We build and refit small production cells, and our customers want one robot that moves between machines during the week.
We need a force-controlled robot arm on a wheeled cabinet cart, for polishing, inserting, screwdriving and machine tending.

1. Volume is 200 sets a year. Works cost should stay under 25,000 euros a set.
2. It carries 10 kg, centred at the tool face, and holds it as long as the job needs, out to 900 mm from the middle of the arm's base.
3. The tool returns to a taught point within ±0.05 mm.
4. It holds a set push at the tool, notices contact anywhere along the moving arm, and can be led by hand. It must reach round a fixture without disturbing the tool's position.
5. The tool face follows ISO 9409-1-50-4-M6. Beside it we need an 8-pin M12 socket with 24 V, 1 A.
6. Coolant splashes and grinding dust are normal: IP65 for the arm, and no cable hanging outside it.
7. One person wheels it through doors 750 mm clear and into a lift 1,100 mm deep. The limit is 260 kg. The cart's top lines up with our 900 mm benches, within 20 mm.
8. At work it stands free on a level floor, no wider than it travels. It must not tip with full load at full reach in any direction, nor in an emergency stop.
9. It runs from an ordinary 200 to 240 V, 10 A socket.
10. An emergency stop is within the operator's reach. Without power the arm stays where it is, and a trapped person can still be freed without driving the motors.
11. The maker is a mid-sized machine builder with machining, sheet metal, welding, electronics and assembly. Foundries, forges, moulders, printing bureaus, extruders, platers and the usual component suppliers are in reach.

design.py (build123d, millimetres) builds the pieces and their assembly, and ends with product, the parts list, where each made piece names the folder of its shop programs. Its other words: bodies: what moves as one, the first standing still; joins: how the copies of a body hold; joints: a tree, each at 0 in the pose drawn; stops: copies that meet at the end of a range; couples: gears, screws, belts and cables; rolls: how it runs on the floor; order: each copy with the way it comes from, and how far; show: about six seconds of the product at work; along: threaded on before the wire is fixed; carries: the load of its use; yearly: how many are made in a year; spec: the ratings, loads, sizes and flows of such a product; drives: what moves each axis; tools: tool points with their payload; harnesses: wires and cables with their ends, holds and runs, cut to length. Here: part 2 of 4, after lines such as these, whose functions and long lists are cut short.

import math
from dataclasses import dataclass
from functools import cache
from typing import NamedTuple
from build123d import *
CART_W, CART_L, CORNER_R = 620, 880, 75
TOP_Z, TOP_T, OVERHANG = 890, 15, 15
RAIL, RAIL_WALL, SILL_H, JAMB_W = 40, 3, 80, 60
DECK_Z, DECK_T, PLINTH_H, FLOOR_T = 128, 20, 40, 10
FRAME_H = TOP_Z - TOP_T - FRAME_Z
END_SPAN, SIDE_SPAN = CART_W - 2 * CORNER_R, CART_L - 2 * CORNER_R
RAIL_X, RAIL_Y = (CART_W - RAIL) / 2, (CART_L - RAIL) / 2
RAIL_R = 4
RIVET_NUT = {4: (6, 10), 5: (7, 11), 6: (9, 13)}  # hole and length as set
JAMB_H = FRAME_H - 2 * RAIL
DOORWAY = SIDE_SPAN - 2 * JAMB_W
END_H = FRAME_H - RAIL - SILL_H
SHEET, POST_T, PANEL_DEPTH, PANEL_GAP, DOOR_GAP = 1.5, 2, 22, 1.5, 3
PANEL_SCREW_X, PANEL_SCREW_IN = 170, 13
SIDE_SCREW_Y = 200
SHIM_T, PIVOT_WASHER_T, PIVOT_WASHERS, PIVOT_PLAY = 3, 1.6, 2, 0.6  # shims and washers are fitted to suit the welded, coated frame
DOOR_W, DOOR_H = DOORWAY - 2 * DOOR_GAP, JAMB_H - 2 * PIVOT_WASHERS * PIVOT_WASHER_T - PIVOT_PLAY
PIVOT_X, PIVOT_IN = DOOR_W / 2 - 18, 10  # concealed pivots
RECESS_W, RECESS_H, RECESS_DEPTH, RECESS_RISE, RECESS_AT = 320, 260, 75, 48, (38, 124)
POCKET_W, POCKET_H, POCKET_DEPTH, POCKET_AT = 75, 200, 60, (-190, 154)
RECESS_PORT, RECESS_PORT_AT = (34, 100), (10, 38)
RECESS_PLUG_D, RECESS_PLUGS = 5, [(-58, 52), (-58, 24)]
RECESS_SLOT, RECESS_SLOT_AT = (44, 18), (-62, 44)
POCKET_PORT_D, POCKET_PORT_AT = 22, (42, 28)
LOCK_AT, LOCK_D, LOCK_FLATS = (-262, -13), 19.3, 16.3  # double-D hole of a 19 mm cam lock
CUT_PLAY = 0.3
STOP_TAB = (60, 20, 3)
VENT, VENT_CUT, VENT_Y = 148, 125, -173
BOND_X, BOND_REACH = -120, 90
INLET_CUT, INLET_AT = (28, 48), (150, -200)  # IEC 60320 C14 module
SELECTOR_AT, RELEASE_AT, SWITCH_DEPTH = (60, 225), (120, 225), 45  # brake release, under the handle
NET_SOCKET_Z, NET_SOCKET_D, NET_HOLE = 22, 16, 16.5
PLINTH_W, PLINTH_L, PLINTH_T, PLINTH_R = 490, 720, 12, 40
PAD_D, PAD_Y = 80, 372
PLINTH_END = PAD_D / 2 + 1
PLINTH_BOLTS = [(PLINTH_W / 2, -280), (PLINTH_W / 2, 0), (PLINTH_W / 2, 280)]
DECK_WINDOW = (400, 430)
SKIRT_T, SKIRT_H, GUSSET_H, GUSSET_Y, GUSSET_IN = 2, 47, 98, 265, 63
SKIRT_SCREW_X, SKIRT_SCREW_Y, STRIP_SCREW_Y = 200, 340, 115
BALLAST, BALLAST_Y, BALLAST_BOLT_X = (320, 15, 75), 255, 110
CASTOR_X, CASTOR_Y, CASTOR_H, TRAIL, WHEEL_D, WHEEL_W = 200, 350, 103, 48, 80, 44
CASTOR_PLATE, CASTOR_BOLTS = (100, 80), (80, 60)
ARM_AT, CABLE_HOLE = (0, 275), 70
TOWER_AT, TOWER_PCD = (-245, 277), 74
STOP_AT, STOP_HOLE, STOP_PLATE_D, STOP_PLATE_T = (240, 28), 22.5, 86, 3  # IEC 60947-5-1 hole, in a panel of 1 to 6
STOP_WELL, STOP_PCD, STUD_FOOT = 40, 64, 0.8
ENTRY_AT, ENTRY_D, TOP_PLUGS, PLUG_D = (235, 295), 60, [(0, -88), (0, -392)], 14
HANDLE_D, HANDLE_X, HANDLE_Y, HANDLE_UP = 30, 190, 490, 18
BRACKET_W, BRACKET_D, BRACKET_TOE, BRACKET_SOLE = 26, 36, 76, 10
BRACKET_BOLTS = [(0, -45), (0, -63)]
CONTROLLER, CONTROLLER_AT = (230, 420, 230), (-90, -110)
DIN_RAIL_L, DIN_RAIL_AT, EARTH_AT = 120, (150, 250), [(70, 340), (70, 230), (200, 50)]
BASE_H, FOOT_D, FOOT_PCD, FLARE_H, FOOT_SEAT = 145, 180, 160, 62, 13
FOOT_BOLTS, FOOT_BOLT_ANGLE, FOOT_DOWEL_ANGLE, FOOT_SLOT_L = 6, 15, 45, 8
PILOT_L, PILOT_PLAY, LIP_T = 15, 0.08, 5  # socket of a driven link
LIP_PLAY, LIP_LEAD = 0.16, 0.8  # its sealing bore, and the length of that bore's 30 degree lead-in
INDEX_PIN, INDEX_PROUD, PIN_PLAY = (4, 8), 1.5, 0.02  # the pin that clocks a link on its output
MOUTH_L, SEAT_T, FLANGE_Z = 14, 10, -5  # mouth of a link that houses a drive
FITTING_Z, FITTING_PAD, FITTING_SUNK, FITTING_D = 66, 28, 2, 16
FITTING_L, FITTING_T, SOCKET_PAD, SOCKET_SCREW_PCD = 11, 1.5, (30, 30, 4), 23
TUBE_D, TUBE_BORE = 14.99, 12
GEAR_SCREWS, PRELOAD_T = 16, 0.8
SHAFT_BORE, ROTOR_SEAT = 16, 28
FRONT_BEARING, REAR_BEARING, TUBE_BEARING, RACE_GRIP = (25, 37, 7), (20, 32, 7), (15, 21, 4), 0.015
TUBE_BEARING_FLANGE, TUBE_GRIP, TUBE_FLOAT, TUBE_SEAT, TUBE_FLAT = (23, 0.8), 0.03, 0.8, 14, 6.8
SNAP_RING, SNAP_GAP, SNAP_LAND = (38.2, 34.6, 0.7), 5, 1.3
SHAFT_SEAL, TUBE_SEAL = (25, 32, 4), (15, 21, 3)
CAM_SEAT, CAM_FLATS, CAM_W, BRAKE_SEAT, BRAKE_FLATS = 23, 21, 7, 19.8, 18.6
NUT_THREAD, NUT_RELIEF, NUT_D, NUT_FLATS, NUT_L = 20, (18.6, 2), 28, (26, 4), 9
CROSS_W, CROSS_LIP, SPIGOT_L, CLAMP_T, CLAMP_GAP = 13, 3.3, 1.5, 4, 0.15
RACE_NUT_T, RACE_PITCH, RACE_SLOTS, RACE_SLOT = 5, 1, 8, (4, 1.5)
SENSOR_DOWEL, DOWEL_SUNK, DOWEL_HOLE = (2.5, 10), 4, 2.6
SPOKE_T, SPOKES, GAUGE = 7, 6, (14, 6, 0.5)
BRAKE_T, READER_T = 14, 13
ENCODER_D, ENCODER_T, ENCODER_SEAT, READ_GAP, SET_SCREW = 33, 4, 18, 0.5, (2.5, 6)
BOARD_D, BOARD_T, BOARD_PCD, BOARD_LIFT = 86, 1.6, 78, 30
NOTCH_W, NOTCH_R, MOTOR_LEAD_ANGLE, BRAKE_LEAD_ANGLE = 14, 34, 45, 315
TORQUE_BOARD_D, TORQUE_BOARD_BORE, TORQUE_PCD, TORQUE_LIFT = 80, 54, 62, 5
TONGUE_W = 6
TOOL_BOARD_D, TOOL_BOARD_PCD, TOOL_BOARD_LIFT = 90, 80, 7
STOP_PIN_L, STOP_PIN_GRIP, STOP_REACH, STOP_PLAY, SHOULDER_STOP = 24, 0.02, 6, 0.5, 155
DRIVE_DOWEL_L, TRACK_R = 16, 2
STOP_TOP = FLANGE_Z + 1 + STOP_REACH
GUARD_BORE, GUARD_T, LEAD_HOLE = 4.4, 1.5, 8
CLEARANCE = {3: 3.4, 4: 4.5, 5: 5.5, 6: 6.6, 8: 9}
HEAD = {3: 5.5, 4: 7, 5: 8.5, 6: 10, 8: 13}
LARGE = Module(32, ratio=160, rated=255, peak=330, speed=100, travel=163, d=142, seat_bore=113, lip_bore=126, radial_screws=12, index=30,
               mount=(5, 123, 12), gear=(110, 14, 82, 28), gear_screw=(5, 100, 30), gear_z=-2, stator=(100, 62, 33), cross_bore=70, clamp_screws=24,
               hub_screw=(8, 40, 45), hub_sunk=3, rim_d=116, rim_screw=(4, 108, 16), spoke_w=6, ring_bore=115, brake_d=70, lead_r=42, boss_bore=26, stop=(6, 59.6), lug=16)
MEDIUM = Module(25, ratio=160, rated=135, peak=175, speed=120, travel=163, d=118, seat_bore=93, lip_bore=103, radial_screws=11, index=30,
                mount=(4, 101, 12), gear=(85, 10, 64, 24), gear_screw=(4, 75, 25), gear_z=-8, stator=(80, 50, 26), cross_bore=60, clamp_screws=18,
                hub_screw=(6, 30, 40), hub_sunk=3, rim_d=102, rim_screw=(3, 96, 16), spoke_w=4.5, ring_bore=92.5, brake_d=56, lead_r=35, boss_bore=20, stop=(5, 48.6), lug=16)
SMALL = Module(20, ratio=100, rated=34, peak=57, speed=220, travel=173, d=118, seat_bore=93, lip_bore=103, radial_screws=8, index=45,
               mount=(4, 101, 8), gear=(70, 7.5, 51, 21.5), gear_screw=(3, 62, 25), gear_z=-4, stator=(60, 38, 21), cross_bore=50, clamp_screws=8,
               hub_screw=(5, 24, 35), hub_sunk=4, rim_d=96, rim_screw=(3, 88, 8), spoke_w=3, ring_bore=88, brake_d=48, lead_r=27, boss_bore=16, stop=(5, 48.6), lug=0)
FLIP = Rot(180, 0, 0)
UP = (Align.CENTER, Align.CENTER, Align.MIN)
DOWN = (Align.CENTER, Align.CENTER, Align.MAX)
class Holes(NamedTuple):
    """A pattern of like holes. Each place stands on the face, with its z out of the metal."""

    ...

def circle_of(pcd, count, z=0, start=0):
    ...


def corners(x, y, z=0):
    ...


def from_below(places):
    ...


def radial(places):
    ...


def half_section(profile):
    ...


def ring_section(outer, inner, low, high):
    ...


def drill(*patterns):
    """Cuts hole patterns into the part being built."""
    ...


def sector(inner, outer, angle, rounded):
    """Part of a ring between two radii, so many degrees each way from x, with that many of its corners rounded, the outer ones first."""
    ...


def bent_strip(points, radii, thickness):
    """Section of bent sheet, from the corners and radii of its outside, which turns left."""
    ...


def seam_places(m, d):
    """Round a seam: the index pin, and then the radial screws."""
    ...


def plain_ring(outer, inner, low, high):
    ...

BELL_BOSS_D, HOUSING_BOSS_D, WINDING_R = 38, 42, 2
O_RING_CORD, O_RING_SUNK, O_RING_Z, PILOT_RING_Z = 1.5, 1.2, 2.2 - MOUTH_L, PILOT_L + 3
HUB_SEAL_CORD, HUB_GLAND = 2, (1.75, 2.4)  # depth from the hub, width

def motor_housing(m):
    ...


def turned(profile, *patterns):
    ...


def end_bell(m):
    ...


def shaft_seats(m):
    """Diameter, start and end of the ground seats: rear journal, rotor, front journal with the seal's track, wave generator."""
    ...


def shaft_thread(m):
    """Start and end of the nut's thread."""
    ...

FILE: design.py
def rotor_shaft_profile(m, stock=0):
    (rear, _, journal_z), (seat, collar_z, _), (front, _, cam_z), (cam, _, relief_z) = [(d + 2 * stock, *ends) for d, *ends in shaft_seats(m)]
    edge, (thread_z, end), ring_z = 0.3 + stock, shaft_thread(m), m.shaft_z + ENCODER_T
    return [(ENCODER_SEAT - 0.01, m.shaft_z, 0.3), (ENCODER_SEAT - 0.01, ring_z), (BRAKE_SEAT, ring_z, 0.3),
            (BRAKE_SEAT, m.rear_bearing_z - 0.5), (rear, m.rear_bearing_z + 5 * stock), (rear, journal_z),
            (23, journal_z), (23, collar_z - 1.5), (31, collar_z - 1.5), (31, collar_z), (seat, collar_z),
            (seat, m.front_bearing_z, edge), (front, m.front_bearing_z), (front, cam_z, edge), (cam, cam_z), (cam, relief_z, edge),
            (NUT_RELIEF[0], relief_z), (NUT_RELIEF[0], thread_z), (NUT_THREAD, thread_z), (NUT_THREAD, end, 0.5), (SHAFT_BORE, end), (SHAFT_BORE, m.shaft_z)]


def shaft_flats(m):
    """Width across, end of the shaft, and root."""
    return [(CAM_FLATS, shaft_thread(m)[1], m.gear_z + 1), (BRAKE_FLATS, m.shaft_z, m.bell_z - 3)]


def rotor_shaft(m):
    with BuildPart() as part:
        revolve(half_section(rotor_shaft_profile(m)), Axis.Z)
        for across, end, root in shaft_flats(m):
            with BuildSketch(Plane.XY.offset(root)):
                with GridLocations(across + 5, 0, 2, 1):
                    Rectangle(5, 30)
            extrude(amount=end - root, mode=Mode.SUBTRACT)
    return part.part


def seal_nut_profile(bore=NUT_THREAD):
    """It clamps the wave generator, and carries the seal that keeps the gear's grease out of the hollow shaft."""
    seat, floor = TUBE_SEAL[1], NUT_L - TUBE_SEAL[2]
    return [(NUT_D, 0, 0.3), (NUT_D, NUT_L, 0.3), (seat, NUT_L, 0.3), (seat, floor), (bore, floor), (bore, 0)]


def make_seal_nut():
    with BuildPart() as part:
        revolve(half_section(seal_nut_profile()), Axis.Z)
        with BuildSketch(Plane.XY.offset(NUT_L)):
            with GridLocations(NUT_FLATS[0] + 5, 0, 2, 1):
                Rectangle(5, NUT_D)
        extrude(amount=-NUT_FLATS[1], mode=Mode.SUBTRACT)
    return part.part


def cable_tube_profile(m):
    """The flange lies inside the flexspline's cup and takes the hub's screws. The spigot is pressed into the cup's boss (H6/s6),
    so the two are captive as one under the bearing carrier. The rear end floats in its bearing, and has the encoder ring's shoulder."""
    face, spigot, seat, shoulder_z = m.cup_z - 3, m.boss_bore + TUBE_GRIP, TUBE_SEAT - 0.01, m.tube_z + ENCODER_T
    return [(seat, m.tube_z, 0.3), (seat, shoulder_z), (TUBE_D, shoulder_z, 0.2), (TUBE_D, face - m.tube_flange_t), (m.hub_d, face - m.tube_flange_t, 0.4),
            (m.hub_d, face, 0.4), (spigot, face), (spigot, m.cup_z + 3, 0.4), (TUBE_BORE, m.cup_z + 3), (TUBE_BORE, m.tube_z)]


def hub_dowel_at(m, z):
    """It keeps the holes of tube, flexspline and sensor in line."""
    return [Pos(m.hub_d / 2 - 3, 0, z)]


def cable_tube_holes(m):
    thread, pcd, _ = m.hub_screw
    return [Holes(circle_of(pcd, 8, m.cup_z - 3, 22.5), thread, m.tube_flange_t, "tap"),
            Holes(hub_dowel_at(m, m.cup_z - 3), SENSOR_DOWEL[0], DOWEL_SUNK, "ream", blind=True)]


def cable_tube(m):
    with BuildPart() as part:
        revolve(half_section(cable_tube_profile(m)), Axis.Z)
        with Locations((-TUBE_FLAT - 1, 0, m.tube_z)):
            Box(2, TUBE_SEAT, ENCODER_T, align=UP, mode=Mode.SUBTRACT)
        drill(*cable_tube_holes(m))
    return part.part


def bearing_carrier_profile(m):
    """It covers the gear. Its nose carries the crossed roller bearing's inner race, and the seal round the sensor's hub."""
    back, top, nose, outside = m.gear_z + m.gear_w, m.cross_z - 1, m.cross_bore - 0.01, m.gear_d + 1.5
    step, bore, gland, gland_z = m.cross_d - 10, m.hub_d + 0.6, m.hub_d + 2 * HUB_GLAND[0], m.nose_z - HUB_GLAND[1]
    return [(outside, back, 0.3), (outside, m.cup_z - 1, 0.3), (step, m.cup_z - 1), (step, top, 0.3), (m.cross_bore + 5, top), (m.cross_bore + 5, m.cross_z),
            (nose, m.cross_z), (nose, m.nose_z, 0.5), (gland, m.nose_z, 0.3), (gland, gland_z), (bore, gland_z), (bore, m.cup_z + 0.5),
            (m.cup_d + 2, m.cup_z + 0.5), (m.cup_d + 2, back + 2.5), (m.cup_d + 4, back + 2.5), (m.cup_d + 4, back, 0.3)]


def gear_screw_holes(m):
    thread, pcd, length = m.gear_screw
    top, seat = m.cross_z - 1, m.gear_z - thread - 1.5 + length
    return Holes(circle_of(pcd, GEAR_SCREWS, top), CLEARANCE[thread], top - m.gear_z - m.gear_w, counterbore=(HEAD[thread] + 0.5, top - seat))


def clamp_circle(m, z):
    return circle_of(m.cross_bore - 6, m.clamp_screws, z)


def bearing_carrier_holes(m):
    return [gear_screw_holes(m), Holes(clamp_circle(m, m.nose_z), 3, 7.3, "tap", blind=True)]


def bearing_carrier(m):
    return turned(bearing_carrier_profile(m), *bearing_carrier_holes(m))


def clamp_ring_profile(m):
    """The steel ring springs onto the inner race until its heel lands on the carrier's nose."""
    return [(m.cross_bore - 0.1, m.clamp_z - SPIGOT_L, 0.3), (m.cross_bore - 0.1, m.clamp_z), (m.cross_bore + 8, m.clamp_z),
            (m.cross_bore + 8, m.clamp_z + CLAMP_T, 0.3), (m.hub_d + 1, m.clamp_z + CLAMP_T, 0.3), (m.hub_d + 1, m.clamp_z - SPIGOT_L, 0.3)]


def clamp_ring_holes(m):
    return Holes(clamp_circle(m, m.clamp_z + CLAMP_T), CLEARANCE[3], CLAMP_T + SPIGOT_L, countersink=6.8)


def clamp_ring(m):
    return turned(clamp_ring_profile(m), clamp_ring_holes(m))


def race_relief(m):
    """Diameter, start and end of the groove between the race nut's thread and the bearing's seat."""
    return m.race_thread + 0.4, m.cross_z - 0.5, m.cross_z + 1.5


def pilot_groove(m):
    return m.lip_bore - 2 * O_RING_SUNK, PILOT_RING_Z - 1, PILOT_RING_Z + 1


def output_ring_profile(m, thread_depth=0):
    """The crossed roller bearing's outer race is pressed in from behind against a lip, and the race nut clamps it there.
    The front face is the sensor's seat; the skirt is the seal's track and the driven link's pilot, with the O-ring on a smaller step."""
    pilot, land, seat, barrel = m.pilot_d - PILOT_PLAY, m.lip_bore - LIP_PLAY, m.cross_d - RACE_GRIP, max(m.rim_d, m.ring_bore + 6)
    (groove, low, high), (relief, thread_z, seat_z), thread = pilot_groove(m), race_relief(m), m.race_thread - 2 * thread_depth
    taper = [(barrel, m.cross_z), (m.rim_d, m.cross_z + 5)] if barrel > m.rim_d else []
    lip, lip_z = m.cross_d - 6, m.clamp_z + CROSS_LIP
    return [(pilot, FLANGE_Z + 1, 0.5), (pilot, PILOT_L, 0.3), (land, PILOT_L), (land, low), (groove, low), (groove, high), (land, high),
            (land, high + 1.5), (barrel, high + 4), *taper, (m.rim_d, m.web_z, 0.3), (m.cross_d, m.web_z, 0.3), (m.cross_d, lip_z),
            (lip, lip_z), (lip, m.clamp_z), (seat, m.clamp_z), (seat, seat_z, 0.3), (relief, seat_z), (relief, thread_z), (thread, thread_z),
            (thread, m.cup_z), (m.ring_bore, m.cup_z), (m.ring_bore, FLANGE_Z + 1, 0.3)]


def rim_dowel_at(m, z):
    return [Pos(m.rim_screw[1] / 2, 0, z)]


def output_ring_holes(m):
    """Those for the sensor's screws and dowel, and the radial ones for the link's screws and its index pin."""
    thread, pcd, count = m.rim_screw
    (pin, *screws), wall = seam_places(m, m.pilot_d), (m.pilot_d - m.ring_bore) / 2 + 0.5
    return ([Holes(circle_of(pcd, count, m.web_z, 180 / count), thread, m.rim_screw_l - SPOKE_T + 1.2, "tap", blind=True),
             Holes(rim_dowel_at(m, m.web_z), SENSOR_DOWEL[0], DOWEL_SUNK, "ream", blind=True)],
            [Holes(screws, 4, wall, "tap"), Holes([pin], INDEX_PIN[0], wall, "ream")])


def stop_track(m, travel):
    """Inner and outer radius of the track that the stop runs in, and degrees each way to its flat ends. A lug's track is open to the bore."""
    side = (m.stop_d + STOP_PLAY) / 2
    if m.lug:
        return m.ring_bore / 2 - TRACK_R - 0.3, m.stop_r + side, travel + m.lug / 2
    return m.stop_r - side, m.stop_r + side, travel + math.degrees(m.stop_d / 2 / m.stop_r)


def output_ring(m, travel):
    axial, across = output_ring_holes(m)
    track = Pos(0, 0, STOP_TOP + STOP_PLAY) * Rot(0, 0, 180 if m.lug else 0) * sector(*stop_track(m, travel), 4)
    with BuildPart() as part:
        revolve(half_section(output_ring_profile(m)), Axis.Z)
        extrude(track, STOP_REACH + 1, dir=(0, 0, -1), mode=Mode.SUBTRACT)
        drill(*axial, *across)
    return part.part


def race_nut_profile(m):
    return [(m.race_thread, m.cup_z, 0.5), (m.race_thread, m.cross_z, 0.5), (m.cross_d - 8, m.cross_z, 0.3), (m.cross_d - 8, m.cup_z, 0.3)]


def race_nut(m):
    """The slots in its back take a castle socket."""
    with BuildPart() as part:
        revolve(half_section(race_nut_profile(m)), Axis.Z)
        with BuildSketch(Plane.XY.offset(m.cup_z)):
            with PolarLocations(m.cross_d / 2, RACE_SLOTS):
                Rectangle(12, RACE_SLOT[0])
        extrude(amount=RACE_SLOT[1], mode=Mode.SUBTRACT)
    return part.part


def sensor_pilots(m):
    """Diameters of the rim's spigot and of the hub's bore."""
    return m.cross_d - 0.03, m.boss_bore + TUBE_GRIP + 0.03


def torque_sensor_profile(m, stock=0):
    """The hub reaches down to the flexspline. The rim lies flat on the output ring, under its screws; the spigot only centres it."""
    thread, pcd, _ = m.hub_screw
    recess, spigot, pilot = pcd + HEAD[thread] + 1, sensor_pilots(m)[0] + 2 * stock, sensor_pilots(m)[1] - 2 * stock
    hub, face = m.hub_d + 2 * stock, m.web_z - SPIGOT_L
    return [(hub, m.cup_z - stock, 0.8 + 2 * stock), (hub, face), (spigot, face, 0.3 + stock), (spigot, m.web_z - stock),
            (m.rim_d, m.web_z - stock, 0.3 + stock), (m.rim_d, m.front_z, 0.5), (recess, m.front_z), (recess, m.hub_z), (TUBE_BORE, m.hub_z),
            (TUBE_BORE, m.cup_z + 3.5), (pilot, m.cup_z + 3.5), (pilot, m.cup_z - stock, 0.4 + 2 * stock)]


def clamp_room(m):
    """Outer and inner diameter, top and floor of the groove that clears the clamp ring."""
    return m.cross_d - 4, m.hub_d + 0.4, m.web_z - SPIGOT_L, m.web_z


def hub_screw_holes(m):
    thread, pcd, _ = m.hub_screw
    return Holes(circle_of(pcd, 8, m.hub_z, 22.5), CLEARANCE[thread], m.hub_z - m.cup_z)


def hub_dowel_hole(m):
    return Holes(from_below(hub_dowel_at(m, m.cup_z)), DOWEL_HOLE, DOWEL_SUNK, blind=True)


def rim_screw_holes(m):
    thread, pcd, count = m.rim_screw
    return Holes(circle_of(pcd, count, m.front_z, 180 / count), CLEARANCE[thread], SPOKE_T)


def torque_sensor_holes(m):
    return [hub_screw_holes(m), rim_screw_holes(m), Holes(rim_dowel_at(m, m.front_z), DOWEL_HOLE, SPOKE_T),
            Holes(circle_of(TORQUE_PCD, 2, m.front_z, 60), 3, SPOKE_T, "tap")]


def spoke_ends(m):
    return m.hub_d / 2 + 2.5, m.cross_d / 2 - 2.2


def sensor_windows(m):
    """Six windows leave the spokes, and two tongues of the hub for the board."""
    root, rim = spoke_ends(m)
    with BuildSketch(Plane.XY.offset(m.front_z), mode=Mode.PRIVATE) as windows:
        Circle(rim)
        Circle(root, mode=Mode.SUBTRACT)
        with PolarLocations(rim / 2, SPOKES, 180 / SPOKES):
            Rectangle(rim + 2, m.spoke_w, mode=Mode.SUBTRACT)
        SlotCenterToCenter(TORQUE_PCD, TONGUE_W, rotation=60, mode=Mode.SUBTRACT)
        fillet([v for v in windows.vertices() if min(abs(math.hypot(v.X, v.Y) - r) for r in (rim, root)) < 0.01 and abs(v.Y) > 1], 1.6)
    return windows.sketch


def gauge_places(m):
    """A full bridge lies on the flank of each of two opposite spokes. These bend in an S, to about 330 MPa at peak torque,
    which gives 1.8 mV/V; a side load reads opposite on the two, and each checks the other."""
    return [place * Pos(0, -m.spoke_w / 2) * Rot(90, 0, 0) for place in circle_of(sum(spoke_ends(m)), 2, m.front_z - SPOKE_T / 2, 180 / SPOKES)]


def torque_sensor(m):
    with BuildPart() as part:
        revolve(half_section(torque_sensor_profile(m)), Axis.Z)
        revolve(ring_section(*clamp_room(m)), Axis.Z, mode=Mode.SUBTRACT)
        extrude(sensor_windows(m), SPOKE_T, dir=(0, 0, -1), mode=Mode.SUBTRACT)
        drill(*torque_sensor_holes(m), hub_dowel_hole(m))
    return part.part


def make_motor_housing_32():
    return motor_housing(LARGE)


def make_motor_housing_25():
    return motor_housing(MEDIUM)


def make_motor_housing_20():
    return motor_housing(SMALL)


def make_end_bell_32():
    return end_bell(LARGE)


def make_end_bell_25():
    return end_bell(MEDIUM)


def make_end_bell_20():
    return end_bell(SMALL)


def make_rotor_shaft_32():
    return rotor_shaft(LARGE)


def make_rotor_shaft_25():
    return rotor_shaft(MEDIUM)


def make_rotor_shaft_20():
    return rotor_shaft(SMALL)


def make_cable_tube_32():
    return cable_tube(LARGE)


def make_cable_tube_25():
    return cable_tube(MEDIUM)


def make_cable_tube_20():
    return cable_tube(SMALL)


def make_bearing_carrier_32():
    return bearing_carrier(LARGE)


def make_bearing_carrier_25():
    return bearing_carrier(MEDIUM)


def make_bearing_carrier_20():
    return bearing_carrier(SMALL)


def make_clamp_ring_32():
    return clamp_ring(LARGE)


def make_clamp_ring_25():
    return clamp_ring(MEDIUM)


def make_clamp_ring_20():
    return clamp_ring(SMALL)


def make_output_ring_32():
    return output_ring(LARGE, LARGE.travel)


def make_shoulder_output_ring():
    """Its shorter track stops the upper arm before that meets the shoulder link."""
    return output_ring(LARGE, SHOULDER_STOP)


def make_output_ring_25():
    return output_ring(MEDIUM, MEDIUM.travel)


def make_output_ring_20():
    return output_ring(SMALL, SMALL.travel)


def make_race_nut_32():
    return race_nut(LARGE)


def make_race_nut_25():
    return race_nut(MEDIUM)


def make_race_nut_20():
    return race_nut(SMALL)


def make_torque_sensor_32():
    return torque_sensor(LARGE)


def make_torque_sensor_25():
    return torque_sensor(MEDIUM)


def make_torque_sensor_20():
    return torque_sensor(SMALL)


# ---------------------------------------------------------------- boards

def make_drive_board():
    with BuildPart() as part:
        with BuildSketch():
            Circle(BOARD_D / 2)
            Circle(TUBE_BORE / 2, mode=Mode.SUBTRACT)
            with PolarLocations(BOARD_PCD / 2, 3, -15):
                Circle(1.6, mode=Mode.SUBTRACT)
            for angle in (MOTOR_LEAD_ANGLE, BRAKE_LEAD_ANGLE):
                with PolarLocations(NOTCH_R + 10, 1, -angle):
                    RectangleRounded(20, NOTCH_W, 2, mode=Mode.SUBTRACT)
        extrude(amount=BOARD_T)
    return part.part


def make_torque_board():
    """The hub's screws pass its bore, so it stays on the sensor that it was calibrated with."""
    with BuildPart() as part:
        with BuildSketch():
            Circle(TORQUE_BOARD_D / 2)
            Circle(TORQUE_BOARD_BORE / 2, mode=Mode.SUBTRACT)
            with PolarLocations(TORQUE_PCD / 2, 2, 60):
                Circle(1.6, mode=Mode.SUBTRACT)
        extrude(amount=BOARD_T)
    return part.part


def make_tool_board():
    with BuildPart() as part:
        with BuildSketch():
            Circle(TOOL_BOARD_D / 2)
            with PolarLocations(TOOL_BOARD_PCD / 2, 3, -30):
                Circle(1.6, mode=Mode.SUBTRACT)
        extrude(amount=BOARD_T)
    return part.part


# ---------------------------------------------------------------- standard parts

def socket_screw(d, length, head, key):
    """head: (diameter, z) from the shank up to the top's edge."""
    top = head[-1][1]
    with BuildPart() as part:
        revolve(half_section([(0, -length), (d, -length, 0.12 * d), *head, (0, top)]), Axis.Z)
        with BuildSketch(Plane.XY.offset(top)):
            RegularPolygon(key / 2, 6, major_radius=False)
        extrude(amount=-0.4 * d, mode=Mode.SUBTRACT)
    return part.part


@cache
def cap_screw(d, length):
    return socket_screw(d, length, [(d, 0), (HEAD[d], 0), (HEAD[d], d)], 0.78 * d)


@cache
def button_screw(d, length):
    return socket_screw(d, length, [(d, 0), (1.9 * d, 0), (1.7 * d, 0.22 * d), (0.9 * d, 0.55 * d)], 0.62 * d)


@cache
def countersunk_screw(d, length, head=None):
    head = head or 2.24 * d
    return socket_screw(d, length, [(d, (d - head) / 2), (head, 0)], 0.62 * d)


@cache
def dowel(d, length):
    return plain_ring(d, 0, 0, length)


@cache
def standoff(length):
    """Hexagon spacer, M3 stud below z = 0 and M3 hole in its top."""
    with BuildPart() as part:
        with BuildSketch():
            RegularPolygon(2.5, 6, major_radius=False, rotation=30)
        extrude(amount=length)
        Cylinder(1.5, 4, align=DOWN)
        with Locations((0, 0, length)):
            Cylinder(1.5, min(6, length - 0.8), align=DOWN, mode=Mode.SUBTRACT)
    return part.part


def inner_race(bore, outside, width):
    land, middle, rib = bore + 0.32 * (outside - bore), width / 2, (outside - bore) / 8
    return turned([(bore, 0), (land, 0), (land, middle - rib), (land + 2 * rib, middle), (land, middle + rib), (land, width), (bore, width)])


def outer_race(bore, outside, width, flange=None):
    land, middle, rib = bore + 0.32 * (outside - bore) + 0.3, width / 2, (outside - bore) / 8 - 0.11
    rim = [(flange[0], width), (flange[0], width - flange[1]), (outside, width - flange[1])] if flange else [(outside, width)]
    return turned([(outside, 0), (land, 0), (land, middle - rib), (land + 2 * rib, middle), (land, middle + rib), (land, width), *rim])


def o_ring(bore, cord=O_RING_CORD, sunk=O_RING_SUNK):
    with BuildPart() as part:
        Torus((bore + cord) / 2 - sunk, cord / 2)
    return part.part


def hub_seal(m):
    return o_ring(m.hub_d + 2 * HUB_GLAND[0], HUB_SEAL_CORD, HUB_GLAND[0])


def retaining_ring():
    outside, bore, thickness = SNAP_RING
    with BuildPart() as part:
        with BuildSketch():
            Circle(outside / 2)
            Circle(bore / 2, mode=Mode.SUBTRACT)
            with Locations((outside / 2, 0)):
                Rectangle(outside, SNAP_GAP, mode=Mode.SUBTRACT)
        extrude(amount=thickness)
    return part.part


def set_screw(d, length):
    return socket_screw(d, length, [(d, 0)], d / 2)


# ---------------------------------------------------------------- bought units of a joint module

def stator(m):
    back, turns = m.core_z - m.core_l, max(m.stator_bore + 4, HOUSING_BOSS_D + 3)
    return turned([(m.stator_d - 4, back - 5), (m.stator_d - 4, back), (m.stator_d, back), (m.stator_d, m.core_z), (m.stator_d - 4, m.core_z),
                   (m.stator_d - 4, m.core_z + 5, 1), (turns, m.core_z + 5, 1), (turns, m.core_z), (m.stator_bore, m.core_z),
                   (m.stator_bore, back), (turns, back), (turns, back - 5, 1)])


def rotor(m):
    return plain_ring(m.stator_bore - 1, ROTOR_SEAT + 0.05, m.core_z - m.core_l, m.core_z)


def flatted_disc(d, seat, across, low, high):
    with BuildPart() as part:
        with BuildSketch(Plane.XY.offset(low)):
            Circle(d / 2)
        extrude(amount=high - low)
        with BuildSketch(Plane.XY.offset(low)):
            Circle(seat / 2 + 0.02)
            Rectangle(across + 0.04, d, mode=Mode.INTERSECT)
        extrude(amount=high - low, mode=Mode.SUBTRACT)
    return part.part


def wave_generator(m):
    return flatted_disc(m.cup_d - 1.8, CAM_SEAT, CAM_FLATS, m.gear_z + 1, m.nut_z)


def flexspline(m):
    thread, pcd, _ = m.hub_screw
    boss, inside = m.hub_d + 1, m.cup_d - 1.4
    return turned([(m.cup_d, m.gear_z + 0.5), (m.cup_d, m.cup_z - 1, 0.5), (boss, m.cup_z - 1), (boss, m.cup_z), (m.boss_bore, m.cup_z),
                   (m.boss_bore, m.cup_z - 3), (boss, m.cup_z - 3), (boss, m.cup_z - 1.8), (inside, m.cup_z - 1.8), (inside, m.gear_z + 0.5)],
                  Holes(circle_of(pcd, 8, m.cup_z, 22.5), CLEARANCE[thread], 3), Holes(hub_dowel_at(m, m.cup_z), DOWEL_HOLE, 3))


def circular_spline(m):
    thread, pcd, _ = m.gear_screw
    face = m.gear_z + m.gear_w
    return turned([(m.gear_d, m.gear_z, 0.3), (m.gear_d, face, 0.3), (m.cup_d + 3.97, face), (m.cup_d + 3.97, face + 2, 0.3),
                   (m.cup_d + 0.4, face + 2), (m.cup_d + 0.4, m.gear_z)], Holes(circle_of(pcd, GEAR_SCREWS, face), CLEARANCE[thread], m.gear_w))


def cross_inner(m):
    return plain_ring(m.cross_bore + 14.7, m.cross_bore, m.cross_z, m.clamp_z)


def cross_outer(m):
    return plain_ring(m.cross_d, m.cross_bore + 14.9, m.cross_z, m.clamp_z)


def brake_screw_holes(m):
    return Holes(from_below(circle_of(m.brake_d - 6, 3, m.brake_z - READER_T)), 3.2, READER_T + BRAKE_T, counterbore=(6.2, 7))


def brake_body(m):
    room, disc_z = m.brake_d - 12, m.bell_z - 6.3
    return turned([(m.brake_d, m.brake_z), (m.brake_d, m.bell_z), (27.95, m.bell_z), (27.95, m.bell_z + 1.5), (22, m.bell_z + 1.5),
                   (22, disc_z + 2.8), (room, disc_z + 2.8), (room, disc_z), (22, disc_z), (22, m.brake_z)], brake_screw_holes(m))


def brake_disc(m):
    return flatted_disc(m.brake_d - 13, BRAKE_SEAT, BRAKE_FLATS, m.bell_z - 6.15, m.bell_z - 3.65)


def encoder_reader(m):
    """An aluminium housing on the brake. Its wall holds the tube's flanged bearing. It reads the motor's ring on its face, and the output's
    on its rim, so the tube's end float leaves that gap alone. Its back takes the heat of the drive's bridge, and has a notch
    through which the output ring's set screw is tightened, with the output in the middle of its range."""
    back, wall, seat = m.brake_z - READER_T, m.shaft_z - READ_GAP, TUBE_BEARING[1] - RACE_GRIP
    room, bore, (flange, sunk) = ENCODER_D + 2, ENCODER_D + 2 * READ_GAP, TUBE_BEARING_FLANGE
    with BuildPart() as part:
        revolve(half_section([(m.brake_d, back), (m.brake_d, m.brake_z), (room, m.brake_z), (room, wall), (flange + 0.4, wall), (flange + 0.4, wall - sunk),
                              (seat, wall - sunk), (seat, m.tube_bearing_z), (bore, m.tube_bearing_z), (bore, back)]), Axis.Z)
        with Locations((-m.brake_d / 2, 0, back)):
            Box(m.brake_d - ENCODER_D, 4, 3.5, align=UP, mode=Mode.SUBTRACT)
        drill(brake_screw_holes(m))
    return part.part


def set_screw_place(seat, z=0):
    """In the encoder ring at z, with its tip on the seat."""
    return radial(circle_of(seat + 2 * SET_SCREW[1], 1, z + ENCODER_T / 2, 180))


def encoder_ring(bore):
    """It stops on a shoulder of its shaft or tube."""
    hole = Holes(radial(circle_of(ENCODER_D, 1, ENCODER_T / 2, 180)), SET_SCREW[0], ENCODER_D / 2, "tap")
    return turned([(bore, 0), (ENCODER_D, 0), (ENCODER_D, ENCODER_T), (bore, ENCODER_T)], hole)


def flat_pad(length, width, thickness):
    with BuildPart() as part:
        Box(length, width, thickness, align=UP)
    return part.part


def seam_seal(m):
    return turned([(m.mouth_d + 0.1, FLANGE_Z), (m.mouth_d + 0.1, -1), (m.pilot_d + 1.5, -1), (m.pilot_d - PILOT_PLAY, -1.6), (m.pilot_d - PILOT_PLAY, -2.4),
                   (m.pilot_d + 2.4, -3), (m.pilot_d + 2.4, FLANGE_Z)])


def lip_seal(bore, outside, width):
    return turned([(outside + 0.1, 0), (outside + 0.1, width), (outside - 2, width), (outside - 2, 1.2), (bore + 3, 1.2), (bore + 2, width - 0.5),
                   (bore - 0.01, width - 0.5), (bore - 0.01, width - 1.5), (bore + 1.5, 0)])


def cable_guard(shank):
    """Split rubber bush that grips the harness at one end of the tube. shank: (diameter, z) on from under the collar."""
    return turned([(GUARD_BORE, -2.5, 0.5), (GUARD_BORE, GUARD_T, 0.7), (TUBE_BORE + 3, GUARD_T, 0.5), (TUBE_BORE + 3, 0), (TUBE_BORE + 0.4, 0), *shank])


def rear_guard():
    """Its lip catches behind the drive board."""
    return cable_guard([(TUBE_BORE + 0.4, -BOARD_T), (TUBE_BORE + 1.6, -BOARD_T), (TUBE_BORE - 0.5, -3.2), (TUBE_BORE - 4, -3.2)])


def front_guard():
    """Its long shank is squeezed in the sensor's bore."""
    return cable_guard([(TUBE_BORE + 0.4, -10, 0.6), (TUBE_BORE - 4, -10)])


def panel_fitting(neck, flange, proud, behind, mouth, deep=0.5):
    """A round fitting in a wall whose face is z = 0."""
    floor = proud - deep
    return turned([(0, -behind), (neck, -behind), (neck, 0), (flange, 0), (flange, proud, min(0.6, proud / 3)), (mouth, proud), (mouth, floor), (0, floor)])


def tool_socket():
    with BuildPart() as part:
        with BuildSketch():
            RectangleRounded(*SOCKET_PAD)
            with PolarLocations(SOCKET_SCREW_PCD / 2, 2, 90):
                Circle(CLEARANCE[3] / 2, mode=Mode.SUBTRACT)
        extrude(amount=FITTING_T)
        Cylinder(FITTING_D / 2 - 0.1, FITTING_L, align=DOWN)
        with Locations((0, 0, FITTING_T)):
            Hole(5.25, 8)
        with Locations((0, 0, -6.5)):
            Cylinder(4, 7, align=UP)
        with Locations((0, 0, 1)):
            with PolarLocations(2.75, 8):
                Hole(0.45, 6)
    return part.part


# ---------------------------------------------------------------- cart: plates and chassis

TOP_SCREW_X, TOP_SCREW_Y = 70, 200
TOP_SCREWS = corners(TOP_SCREW_X, RAIL_Y) + corners(RAIL_X, TOP_SCREW_Y)
PLINTH_SCREWS = [Pos(i * (x - PLINTH_T / 2), y) for i in (-1, 1) for x, y in PLINTH_BOLTS] + [Pos(0, j * PAD_Y) for j in (-1, 1)]
CASTORS = corners(CASTOR_X, CASTOR_Y)
CASTOR_SCREWS = [castor * bolt for castor in CASTORS for bolt in corners(CASTOR_BOLTS[0] / 2, CASTOR_BOLTS[1] / 2)]
CONTROLLER_SCREWS = corners(CONTROLLER[0] / 2 + 12, CONTROLLER[1] / 2 - 40)
DIN_SCREWS = [Pos(i * (DIN_RAIL_L / 2 - 10), 0) for i in (-1, 1)]
BRACKETS = [Pos(i * HANDLE_X, HANDLE_Y) for i in (-1, 1)]


def at_height(places, z, at=(0, 0)):
    return [Pos(*at, z) * place for place in places]


TOP_CUTOUTS = [(ARM_AT, CABLE_HOLE), (TOWER_AT, 20), (STOP_AT, STOP_WELL), (ENTRY_AT, ENTRY_D), *[(at, PLUG_D) for at in TOP_PLUGS]]
TOP_EARTH = Holes(from_below([Pos(BOND_X, BOND_REACH - RAIL_Y)]), 5, 9, "tap", blind=True)

TOP_HOLES = [
    TOP_EARTH,
    Holes(at_height(TOP_SCREWS, TOP_T), CLEARANCE[6], TOP_T, countersink=13.5),
    Holes(at_height(circle_of(FOOT_PCD, FOOT_BOLTS, 0, FOOT_BOLT_ANGLE), TOP_T, ARM_AT), 8, TOP_T, "tap"),
    Holes(at_height(circle_of(FOOT_PCD, 2, 0, FOOT_DOWEL_ANGLE), TOP_T, ARM_AT), 6, TOP_T, "ream"),
    Holes(at_height(circle_of(TOWER_PCD, 4, 0, 45), TOP_T, TOWER_AT), 5, TOP_T, "tap"),
    Holes(at_height(circle_of(STOP_PCD, 2, 0, 90), TOP_T, STOP_AT), 7, TOP_T),
    Holes([bracket * Pos(*bolt, TOP_T) for bracket in BRACKETS for bolt in BRACKET_BOLTS], 6, TOP_T, "tap"),
]
FLOOR_HOLES = [
    Holes(at_height(TOP_SCREWS + PLINTH_SCREWS, FLOOR_T), CLEARANCE[6], FLOOR_T),
    Holes(at_height(CONTROLLER_SCREWS, FLOOR_T, CONTROLLER_AT), 6, FLOOR_T, "tap"),
    Holes(at_height(DIN_SCREWS, FLOOR_T, DIN_RAIL_AT) + [Pos(*at, FLOOR_T) for at in EARTH_AT], 5, FLOOR_T, "tap"),
]
DECK_W, DECK_L = CART_W - 2 * SKIRT_T, CART_L - 2 * SKIRT_T
DECK_EDGE = radial([Rot(0, 0, turn) * Pos(DECK_W / 2, j * y, DECK_T / 2) for turn in (0, 180) for y in (SKIRT_SCREW_Y, STRIP_SCREW_Y) for j in (-1, 1)]
                   + [Rot(0, 0, turn) * Pos(DECK_L / 2, i * SKIRT_SCREW_X, DECK_T / 2) for turn in (90, 270) for i in (-1, 1)])
BALLAST_HOLES = Holes(corners(BALLAST_BOLT_X, BALLAST_Y, DECK_T), CLEARANCE[8], DECK_T)
DECK_HOLES = [
    BALLAST_HOLES,
    Holes(at_height(PLINTH_SCREWS, DECK_T), 6, DECK_T, "tap"),
    Holes(at_height(CASTOR_SCREWS, DECK_T), 8, DECK_T, "tap"),
    Holes(DECK_EDGE, 4, 10, "tap", blind=True),
]


def make_top_plate():
    with BuildPart() as part:
        with BuildSketch():
            RectangleRounded(CART_W + 2 * OVERHANG, CART_L + 2 * OVERHANG, CORNER_R)
            for at, d in TOP_CUTOUTS:
                with Locations(at):
                    Circle(d / 2, mode=Mode.SUBTRACT)
        extrude(amount=TOP_T)
        drill(*TOP_HOLES)
    return part.part


def make_stop_plate():
    return plain_ring(STOP_PLATE_D, STOP_HOLE, 0, STOP_PLATE_T)


def make_floor_plate():
    with BuildPart() as part:
        with BuildSketch():
            RectangleRounded(CART_W, CART_L, CORNER_R)
        extrude(amount=FLOOR_T)
        drill(*FLOOR_HOLES)
    return part.part


def make_chassis_plate():
    with BuildPart() as part:
        with BuildSketch():
            RectangleRounded(DECK_W, DECK_L, CORNER_R)
            RectangleRounded(*DECK_WINDOW, PLINTH_R, mode=Mode.SUBTRACT)
        extrude(amount=DECK_T)
        drill(*DECK_HOLES)
    return part.part


PLINTH_HOLES = Holes([Pos(x - PLINTH_T / 2, y, PLINTH_H) for x, y in PLINTH_BOLTS], CLEARANCE[6], PLINTH_H)
PAD_HOLE = Holes([Pos(0, 0, PLINTH_H)], CLEARANCE[6], PLINTH_H)
BLOCK_T = DECK_Z - CASTOR_H
BLOCK_HOLES = Holes(corners(CASTOR_BOLTS[0] / 2, CASTOR_BOLTS[1] / 2, BLOCK_T), CLEARANCE[8], BLOCK_T)
BAR_HOLES = Holes([Pos(i * BALLAST_BOLT_X, 0) for i in (-1, 1)], 8, 17, "tap", blind=True)


def make_plinth_bar():
    x, y = PLINTH_W / 2, PLINTH_L / 2
    with BuildPart() as part:
        extrude(bent_strip([(PLINTH_END, -y), (x, -y), (x, y), (PLINTH_END, y)], PLINTH_R, PLINTH_T), PLINTH_H, dir=(0, 0, 1))
        drill(PLINTH_HOLES)
    return part.part


def make_plinth_pad():
    with BuildPart() as part:
        Cylinder(PAD_D / 2, PLINTH_H, align=UP)
        drill(PAD_HOLE)
    return part.part


def make_castor_block():
    with BuildPart() as part:
        Box(*CASTOR_PLATE, BLOCK_T, align=UP)
        drill(BLOCK_HOLES)
    return part.part


def make_ballast_bar():
    with BuildPart() as part:
        Box(*BALLAST, align=DOWN)
        drill(BAR_HOLES)
    return part.part


def make_end_skirt():
    """It wraps the chassis' front end; z = 0 is its top edge."""
    x, y, knee = CART_W / 2, -CART_L / 2, -SIDE_SPAN / 2
    line = [(GUSSET_IN - x, -GUSSET_Y), (-x, -GUSSET_Y), (-x, y), (x, y), (x, -GUSSET_Y), (x - GUSSET_IN, -GUSSET_Y)]
    with BuildPart() as part:
        extrude(bent_strip(line, [2 * SKIRT_T, CORNER_R, CORNER_R, 2 * SKIRT_T], SKIRT_T), GUSSET_H, dir=(0, 0, -1))
        with BuildSketch(Plane.YZ):
            Polygon((y, -SKIRT_H), (y, -GUSSET_H), (-GUSSET_Y - 8, -GUSSET_H), (knee, -SKIRT_H), align=None)
            with Locations((-GUSSET_Y, 0)):
                Rectangle(4 * SKIRT_T + 1, 2 * DECK_T + 1)
        extrude(amount=x, both=True, mode=Mode.SUBTRACT)
        drill(Holes([Pos(0, 0, -DECK_T) * place * Pos(0, 0, SKIRT_T) for place in DECK_EDGE], 5, SKIRT_T + 1))
    return part.part


STRIP_L = 2 * (GUSSET_Y + 2 * SKIRT_T)


def make_side_strip():
    with BuildPart() as part:
        with BuildSketch():
            Rectangle(STRIP_L, DECK_T)
            with GridLocations(2 * STRIP_SCREW_Y, 0, 2, 1):
                Circle(2.5, mode=Mode.SUBTRACT)
        extrude(amount=SKIRT_T)
    return part.part


# ---------------------------------------------------------------- cart: welded frame
# A rail lies along x with its outside toward -y; z = 0 is the face that bears on the floor plate or the top plate.

def rail_holes(height, plate_screws, panel_screws, panel_thread=4, panel_in=PANEL_SCREW_IN):
    """For the flush rivet nuts of the plate and of the panel."""
    patterns = (from_below([Pos(x, 0) for x in plate_screws]), 6), ([Pos(x, panel_in - RAIL / 2, height) for x in panel_screws], panel_thread)
    return [Holes(places, RIVET_NUT[d][0], RAIL_WALL + 0.5, countersink=RIVET_NUT[d][0] + 1) for places, d in patterns]


SIDE_RAIL_HOLES = rail_holes(RAIL, (-TOP_SCREW_Y, TOP_SCREW_Y), (-SIDE_SCREW_Y, SIDE_SCREW_Y))
DOOR_RAIL_HOLES = rail_holes(RAIL, (-TOP_SCREW_Y, TOP_SCREW_Y), (-PIVOT_X, PIVOT_X), 5, PIVOT_IN)
END_RAIL_HOLES = rail_holes(RAIL, (-TOP_SCREW_X, TOP_SCREW_X), (-PANEL_SCREW_X, PANEL_SCREW_X))
SILL_HOLES = rail_holes(SILL_H, (-TOP_SCREW_X, TOP_SCREW_X), (-PANEL_SCREW_X, PANEL_SCREW_X)) + [Holes([Pos(0, -RAIL / 2, NET_SOCKET_Z) * Rot(90, 0, 0)], NET_HOLE, RAIL)]


def frame_tube(length, height, holes=()):
    with BuildPart() as part:
        with BuildSketch(Plane.YZ):
            with Locations((0, height / 2)):
                RectangleRounded(RAIL, height, RAIL_R)
                RectangleRounded(RAIL - 2 * RAIL_WALL, height - 2 * RAIL_WALL, RAIL_R - RAIL_WALL, mode=Mode.SUBTRACT)
        extrude(amount=length / 2, both=True)
        drill(*holes)
    return part.part


def make_side_rail():
    return frame_tube(SIDE_SPAN, RAIL, SIDE_RAIL_HOLES)


def make_door_rail():
    return frame_tube(SIDE_SPAN, RAIL, DOOR_RAIL_HOLES)


def make_end_rail():
    return frame_tube(END_SPAN, RAIL, END_RAIL_HOLES)


def make_sill():
    return frame_tube(END_SPAN, SILL_H, SILL_HOLES)


def make_jamb():
    return frame_tube(JAMB_H, JAMB_W)


POST_R, POST_FLANGE = CORNER_R - 8, RAIL + 6


def make_corner_post():
    r = CORNER_R
    with BuildPart() as part:
        extrude(bent_strip([(r - POST_FLANGE, 0), (r, 0), (r, r), (0, r), (0, r - POST_FLANGE)], [2 * POST_T, POST_R, 2 * POST_T], POST_T), FRAME_H, dir=(0, 0, 1))
    return part.part


def make_door_stop():
    with BuildPart() as part:
        with BuildSketch():
            RectangleRounded(*STOP_TAB[:2], 3)
        extrude(amount=STOP_TAB[2])
    return part.part


# ---------------------------------------------------------------- cart: panels
# A panel's outside is z = 0, with x to the right and y up as one faces it; its flanges point to -z.

END_PANEL = (END_SPAN - 2 * PANEL_GAP, END_H - SHIM_T)
SIDE_PANEL = (DOORWAY - 2 * PANEL_GAP, JAMB_H - SHIM_T)
NOTCH = 2 * SHEET + 0.2  # at each corner of a tray


def tray(width, height, depth):
    """Adds a sheet with four flanges and open corners to the part being built."""
    for plane, across, along in ((Plane.XZ, width, height), (Plane.YZ, height, width)):
        line = [(across / 2, -depth), (across / 2, 0), (-across / 2, 0), (-across / 2, -depth)]
        extrude(plane * bent_strip(line, 2 * SHEET, SHEET), along / 2 - NOTCH, both=True)


def flange_holes(height, xs, inset=PANEL_SCREW_IN, d=5):
    """In the bottom and the top flange, drilled from inside the tray."""
    return Holes([Pos(x, j * (height / 2 - SHEET), -inset) * Rot(90 * j, 0, 0) for j in (-1, 1) for x in xs], d, SHEET + 0.5)


END_PANEL_HOLES = flange_holes(END_PANEL[1], (-PANEL_SCREW_X, PANEL_SCREW_X))
SIDE_PANEL_HOLES = flange_holes(SIDE_PANEL[1], (-SIDE_SCREW_Y, SIDE_SCREW_Y))
PIVOT_HOLES = flange_holes(DOOR_H, (PIVOT_X,), PIVOT_IN, 6.3)


def end_panel(inlet):
    with BuildPart() as part:
        tray(*END_PANEL, PANEL_DEPTH)
        with BuildSketch():
            with Locations((0, VENT_Y)):
                Rectangle(VENT_CUT, VENT_CUT)
            if inlet:
                with Locations(INLET_AT):
                    Rectangle(*INLET_CUT)
                with Locations(SELECTOR_AT, RELEASE_AT):
                    Circle(STOP_HOLE / 2)
        extrude(amount=-SHEET, mode=Mode.SUBTRACT)
        drill(END_PANEL_HOLES)
    return part.part


def make_front_panel():
    return end_panel(inlet=False)


def make_rear_panel():
    return end_panel(inlet=True)


def make_side_panel():
    with BuildPart() as part:
        tray(*SIDE_PANEL, PANEL_DEPTH)
        drill(SIDE_PANEL_HOLES)
    return part.part


def make_door():
    with BuildPart() as part:
        tray(DOOR_W, DOOR_H, PANEL_DEPTH)
        with BuildSketch():
            with Locations(LOCK_AT):
                Circle(LOCK_D / 2)
                Rectangle(2 * LOCK_D, LOCK_FLATS, mode=Mode.INTERSECT)
            with Locations(RECESS_AT):
                Rectangle(RECESS_W, RECESS_H)
            with Locations(POCKET_AT):
                Rectangle(POCKET_W, POCKET_H)
        extrude(amount=-SHEET, mode=Mode.SUBTRACT)
        drill(PIVOT_HOLES)
    return part.part


# The recesses are trays too: z = 0 is the outside of the back wall, and their rims are welded behind the door.
RECESS_OUT = (RECESS_W + 2 * SHEET, RECESS_H + 2 * SHEET)
POCKET_OUT = (POCKET_W + 2 * SHEET, POCKET_H + 2 * SHEET)
RECESS_SLOPE = math.atan2(RECESS_RISE, RECESS_DEPTH)


def recess_side():
    """Corners (y, z) of the large recess' outside: top wall, back wall and sloping floor."""
    half, lip = RECESS_OUT[1] / 2, RECESS_DEPTH - SHEET * math.sin(RECESS_SLOPE)
    return [(half, -RECESS_DEPTH), (half, 0), (RECESS_RISE - half, 0), (RECESS_RISE - half - lip * math.tan(RECESS_SLOPE), -lip)]


def make_pendant_recess():
    x, top, knee = RECESS_OUT[0] / 2, RECESS_OUT[1] / 2 - NOTCH, recess_side()[2][0] + NOTCH
    with BuildPart() as part:
        extrude(Plane.XZ * bent_strip([(x, -RECESS_DEPTH), (x, 0), (-x, 0), (-x, -RECESS_DEPTH)], 2 * SHEET, SHEET), top, both=True)
        with BuildSketch(Plane.YZ):
            Polygon((knee, 0), (-top, 0), (-top, -RECESS_DEPTH), (knee, -NOTCH), align=None)
        extrude(amount=x, both=True, mode=Mode.SUBTRACT)
        extrude(Plane.YZ * bent_strip(recess_side(), 2 * SHEET, SHEET), x - NOTCH, both=True)
        with BuildSketch(Plane.YZ.offset(-x)):
            with Locations((RECESS_PORT_AT[0], -RECESS_PORT_AT[1])):
                Rectangle(RECESS_PORT[1], RECESS_PORT[0])
            with Locations(*[(y, -z) for y, z in RECESS_PLUGS]):
                Circle(RECESS_PLUG_D / 2)
        extrude(amount=SHEET, mode=Mode.SUBTRACT)
        with BuildSketch(Plane(RECESS_FLOOR)):
            SlotOverall(*RECESS_SLOT)
        extrude(amount=2 * SHEET, both=True, mode=Mode.SUBTRACT)
    return part.part


RECESS_FLOOR = (Pos(-RECESS_SLOT_AT[0], recess_side()[2][0]) * Rot(-90 - math.degrees(RECESS_SLOPE), 0, 0)
                * Pos(0, RECESS_SLOT_AT[1], SHEET) * Rot(0, 0, 90))


def make_cable_pocket():
    with BuildPart() as part:
        tray(*POCKET_OUT, POCKET_DEPTH)
        with BuildSketch(Plane.YZ.offset(-POCKET_OUT[0] / 2)):
            with Locations((POCKET_PORT_AT[0], -POCKET_PORT_AT[1])):
                Circle(POCKET_PORT_D / 2)
        extrude(amount=SHEET, mode=Mode.SUBTRACT)
    return part.part


# ---------------------------------------------------------------- cart: handle

HANDLE_L = 2 * HANDLE_X - BRACKET_W
HANDLE_HOLES = Holes([Pos(0, 0, HANDLE_L / 2), Pos(0, 0, -HANDLE_L / 2) * FLIP], 8, 20, "tap", blind=True)
BRACKET_HOLES = Holes([Pos(*bolt, BRACKET_SOLE) for bolt in BRACKET_BOLTS], CLEARANCE[6], BRACKET_SOLE, countersink=13.5)
BRACKET_EYE = Holes(radial([Pos(BRACKET_W / 2, 0, HANDLE_UP)]), CLEARANCE[8], BRACKET_W)


def make_handle():
    with BuildPart() as part:
        Cylinder(HANDLE_D / 2, HANDLE_L)
        drill(HANDLE_HOLES)
    return part.part


def bracket_outline():
    r = BRACKET_D / 2
    with BuildSketch(Plane.YZ, mode=Mode.PRIVATE) as outline:
        with BuildLine():
            FilletPolyline((-r, HANDLE_UP), (-r, BRACKET_SOLE), (-BRACKET_TOE, BRACKET_SOLE), (-BRACKET_TOE, 0), (r, 0), (r, HANDLE_UP), radius=[7, 3, 1, 1])
            ThreePointArc((r, HANDLE_UP), (0, HANDLE_UP + r), (-r, HANDLE_UP))
        make_face()
    return outline.sketch


def make_handle_bracket():
    with BuildPart() as part:
        extrude(bracket_outline(), BRACKET_W / 2, both=True)
        drill(BRACKET_HOLES, BRACKET_EYE)
    return part.part


# ---------------------------------------------------------------- cart: bought units, by their outsides

def castor_plate():
    """Top plate, king pin and the plunger of the swivel lock."""
    with BuildPart() as part:
        with BuildSketch(Plane.XY.offset(CASTOR_H)):
            RectangleRounded(*CASTOR_PLATE, 8)
            with GridLocations(*CASTOR_BOLTS, 2, 2):
                Circle(4.5, mode=Mode.SUBTRACT)
        extrude(amount=-4)
        revolve(half_section([(0, CASTOR_H - 4), (60, CASTOR_H - 4), (60, CASTOR_H - 9), (16, CASTOR_H - 9), (16, CASTOR_H - 17.2),
                              (26, CASTOR_H - 17.2), (26, CASTOR_H - 20), (0, CASTOR_H - 20)]), Axis.Z)
        with Locations((0, CASTOR_PLATE[1] / 2 + 2, CASTOR_H - 4)):
            Box(16, 16, 12, align=DOWN)
        with Locations(Pos(0, CASTOR_PLATE[1] / 2 + 10, CASTOR_H - 11) * Rot(-90, 0, 0)):
            Cylinder(4, 14, align=UP)
    return part.part


def castor_fork():
    """Swivel head, two legs, the axle and the side brake's rocker."""
    axle, leg, head = (-TRAIL, WHEEL_D / 2), WHEEL_W / 2 + 1, CASTOR_H - 17.1
    with BuildPart() as part:
        revolve(ring_section(66, 16.1, head, CASTOR_H - 9.05), Axis.Z)
        with BuildSketch(Plane.XY.offset(head)):
            with Locations((0, -27)):
                Rectangle(2 * leg + 8, 26)
        extrude(amount=4)
        with BuildSketch(Plane.YZ.offset(leg), Plane.YZ.offset(-leg - 4)):
            Polygon((20, head + 4), (-40, head + 4), (-TRAIL - 13, axle[1] + 5), (-TRAIL + 7, axle[1] - 12), (20, head - 14), align=None)
            with Locations(axle):
                Circle(14)
        extrude(amount=4)
        with Locations(Pos(0, *axle) * Rot(0, 90, 0)):
            Cylinder(6, 2 * leg + 22)
        with BuildSketch(Plane.YZ.offset(leg + 5)):
            with Locations(axle):
                Polygon((-26, 4), (-8, -9), (8, -9), (44, -10), (44, -6), (10, 8), (-26, 8), align=None)
        extrude(amount=3)
        with Locations((leg + 13, -TRAIL + 36, axle[1] - 8)):
            Box(14, 20, 3)
    return part.part


def castor_wheel():
    with BuildPart() as part:
        Cylinder(WHEEL_D / 2, WHEEL_W)
        fillet(part.edges().filter_by(GeomType.CIRCLE), 7)
        for side in (-1, 1):
            revolve(ring_section(56, 26, side * (WHEEL_W / 2 - 4), side * WHEEL_W / 2), Axis.Z, mode=Mode.SUBTRACT)
        Cylinder(11, WHEEL_W + 1.6)
        Hole(6.04)
    return part.part


def add_barbs(across, length, panel=SHEET):
    """Two barbs that catch behind a panel whose face is z = 0."""
    with Locations((0, 0, -panel - 0.05)):
        with PolarLocations(across / 2 - 0.5, 2):
            Box(2, length, 2, align=DOWN)


def snap_plug(hole, head, proud, panel, dimple):
    """Hollow blanking plug for a hole in a panel whose face is z = 0."""
    neck, end = hole - 0.2, -panel - 3
    with BuildPart() as part:
        revolve(half_section([(0, -0.5), (neck - 2.4, -0.5), (neck - 2.4, end), (neck, end, 0.4), (neck, 0), (head, 0), (head, proud, proud / 3),
                              (dimple, proud), (dimple, proud - 0.5), (0, proud - 0.5)]), Axis.Z)
        add_barbs(hole, min(4, hole / 3), panel)
    return part.part


def louvred_vent(depth):
    """Snap-in grille with filter mat; with a depth over 20, the fan sits behind it."""
    with BuildPart() as part:
        with BuildSketch():
            RectangleRounded(VENT, VENT, 3)
        extrude(amount=8)
        Box(VENT_CUT - 0.4, VENT_CUT - 0.4, depth, align=DOWN)
        with BuildSketch(Plane.YZ):
            with GridLocations(12, 0, 11, 1):
                Polygon((-6, 8), (0, 1), (7, 1), (1, 8), align=None)
        extrude(amount=VENT / 2 - 5, both=True, mode=Mode.SUBTRACT)
        with Locations((0, 0, 1.5)):
            Cylinder(58, depth + 2, align=DOWN, mode=Mode.SUBTRACT)
        with Locations((0, 0, -depth)):
            Cylinder(24, depth - 14, align=UP)
            with PolarLocations(0, 3, angular_range=180):
                Box(120, 5, 3, align=UP)
        add_barbs(VENT_CUT, 30)
    return part.part


def tower_stem():
    with BuildPart() as part:
        revolve(half_section([(14, 0), (96, 0), (96, 8, 2), (45, 12), (45, 48, 2), (27, 48), (27, 72), (28, 72), (28, 103, 0.5), (26, 103), (26, 104),
                              (28, 104, 0.5), (28, 134), (0, 134), (0, 20), (14, 20)]), Axis.Z)
        drill(Holes(circle_of(TOWER_PCD, 4, 12, 45), CLEARANCE[5], 12, counterbore=(10, 3)))
    return part.part


def tower_lens():
    return plain_ring(28, 0, 134, 163)


def tower_top():
    return turned([(0, 163), (28, 163), (28, 221), (30, 221), (30, 233, 1.5), (0, 233)])


def stop_body():
    return turned([(0, -55), (22, -55), (22, 0), (32, 0), (30, 7), (24, 11), (14.2, 11), (14.2, -6), (0, -6)])


def stop_knob():
    return turned([(0, -2), (14, -2), (14, 15), (34, 15), (40, 18), (40, 24, 2), (0, 25)])


def switch_body():
    """Bezel and contact block of a 22 mm switch."""
    return turned([(0, -SWITCH_DEPTH), (22, -SWITCH_DEPTH), (22, 0), (30, 0), (30, 10, 1), (22.2, 10), (22.2, 2), (14.2, 2), (14.2, -10), (0, -10)])


def release_knob():
    """It lies sunk in its bezel, where a knee does not press it."""
    return turned([(0, -6), (14, -6), (14, 5), (22, 5), (22, 8, 0.5), (0, 8)])


def selector_knob():
    with BuildPart() as part:
        revolve(half_section([(0, -6), (14, -6), (14, 2.1), (22, 2.1), (22, 12, 0.5), (0, 12)]), Axis.Z)
        with BuildSketch(Plane.XY.offset(12)):
            SlotOverall(20, 6, rotation=90)
        extrude(amount=11)
    return part.part


def lock_body():
    with BuildPart() as part:
        with BuildSketch():
            with Locations((0, 10)):
                RectangleRounded(28, 72, 4)
        extrude(amount=2)
        with BuildSketch():
            Circle((LOCK_D - CUT_PLAY) / 2)
            Rectangle(2 * LOCK_D, LOCK_FLATS - CUT_PLAY, mode=Mode.INTERSECT)
        extrude(amount=-PANEL_DEPTH - 1.9)
        add_barbs(LOCK_D, 5)
        Hole(6.05)
    return part.part


def lock_cam():
    behind = PANEL_DEPTH + STOP_TAB[2] + 0.5
    with BuildPart() as part:
        revolve(half_section([(0, -behind), (16, -behind), (16, -PANEL_DEPTH - 2), (12, -PANEL_DEPTH - 2), (12, 4), (0, 4)]), Axis.Z)
        with BuildSketch(Plane.XY.offset(4)):
            Rectangle(2, 8)
        extrude(amount=-6, mode=Mode.SUBTRACT)
        with BuildSketch(Plane.XY.offset(-behind)):
            with Locations((-14, 0)):
                SlotCenterToCenter(28, 18)
        extrude(amount=-4)
    return part.part


def pivot_screw():
    """Shoulder screw: the shoulder stands on the rail, z = 0."""
    return socket_screw(5, 9.75, [(5, 0), (6, 0), (6, 8), (10, 8), (10, 12.5)], 3)


def blanking_plate():
    with BuildPart() as part:
        with BuildSketch():
            RectangleRounded(RECESS_PORT[0] + 4, RECESS_PORT[1] + 8, 3)
        extrude(amount=1.5)
        Box(RECESS_PORT[0] - CUT_PLAY, RECESS_PORT[1] - CUT_PLAY, 5, align=DOWN)
        add_barbs(RECESS_PORT[0], 30)
    return part.part


def oval_grommet():
    with BuildPart() as part:
        with BuildSketch():
            SlotOverall(RECESS_SLOT[0] + 3, RECESS_SLOT[1] + 3)
        extrude(amount=1)
        with BuildSketch():
            SlotOverall(*RECESS_SLOT)
        extrude(amount=-SHEET - 0.05)
        with BuildSketch(Plane.XY.offset(-SHEET - 0.05)):
            SlotOverall(RECESS_SLOT[0] + 1.4, RECESS_SLOT[1] + 1.4)
        extrude(amount=-2, taper=25)
    return part.part


def mains_inlet():
    with BuildPart() as part:
        Box(INLET_CUT[0] + 4, INLET_CUT[1] + 4, 2.5, align=UP)
        Box(INLET_CUT[0] - CUT_PLAY, INLET_CUT[1] - CUT_PLAY, 45, align=DOWN)
        add_barbs(INLET_CUT[0], 20)
        with Locations((0, -12, 2.5)):
            Box(24, 16, 17, align=DOWN, mode=Mode.SUBTRACT)
        with Locations((0, 14, 2.5)):
            Box(18, 11, 3, align=UP)
    return part.part
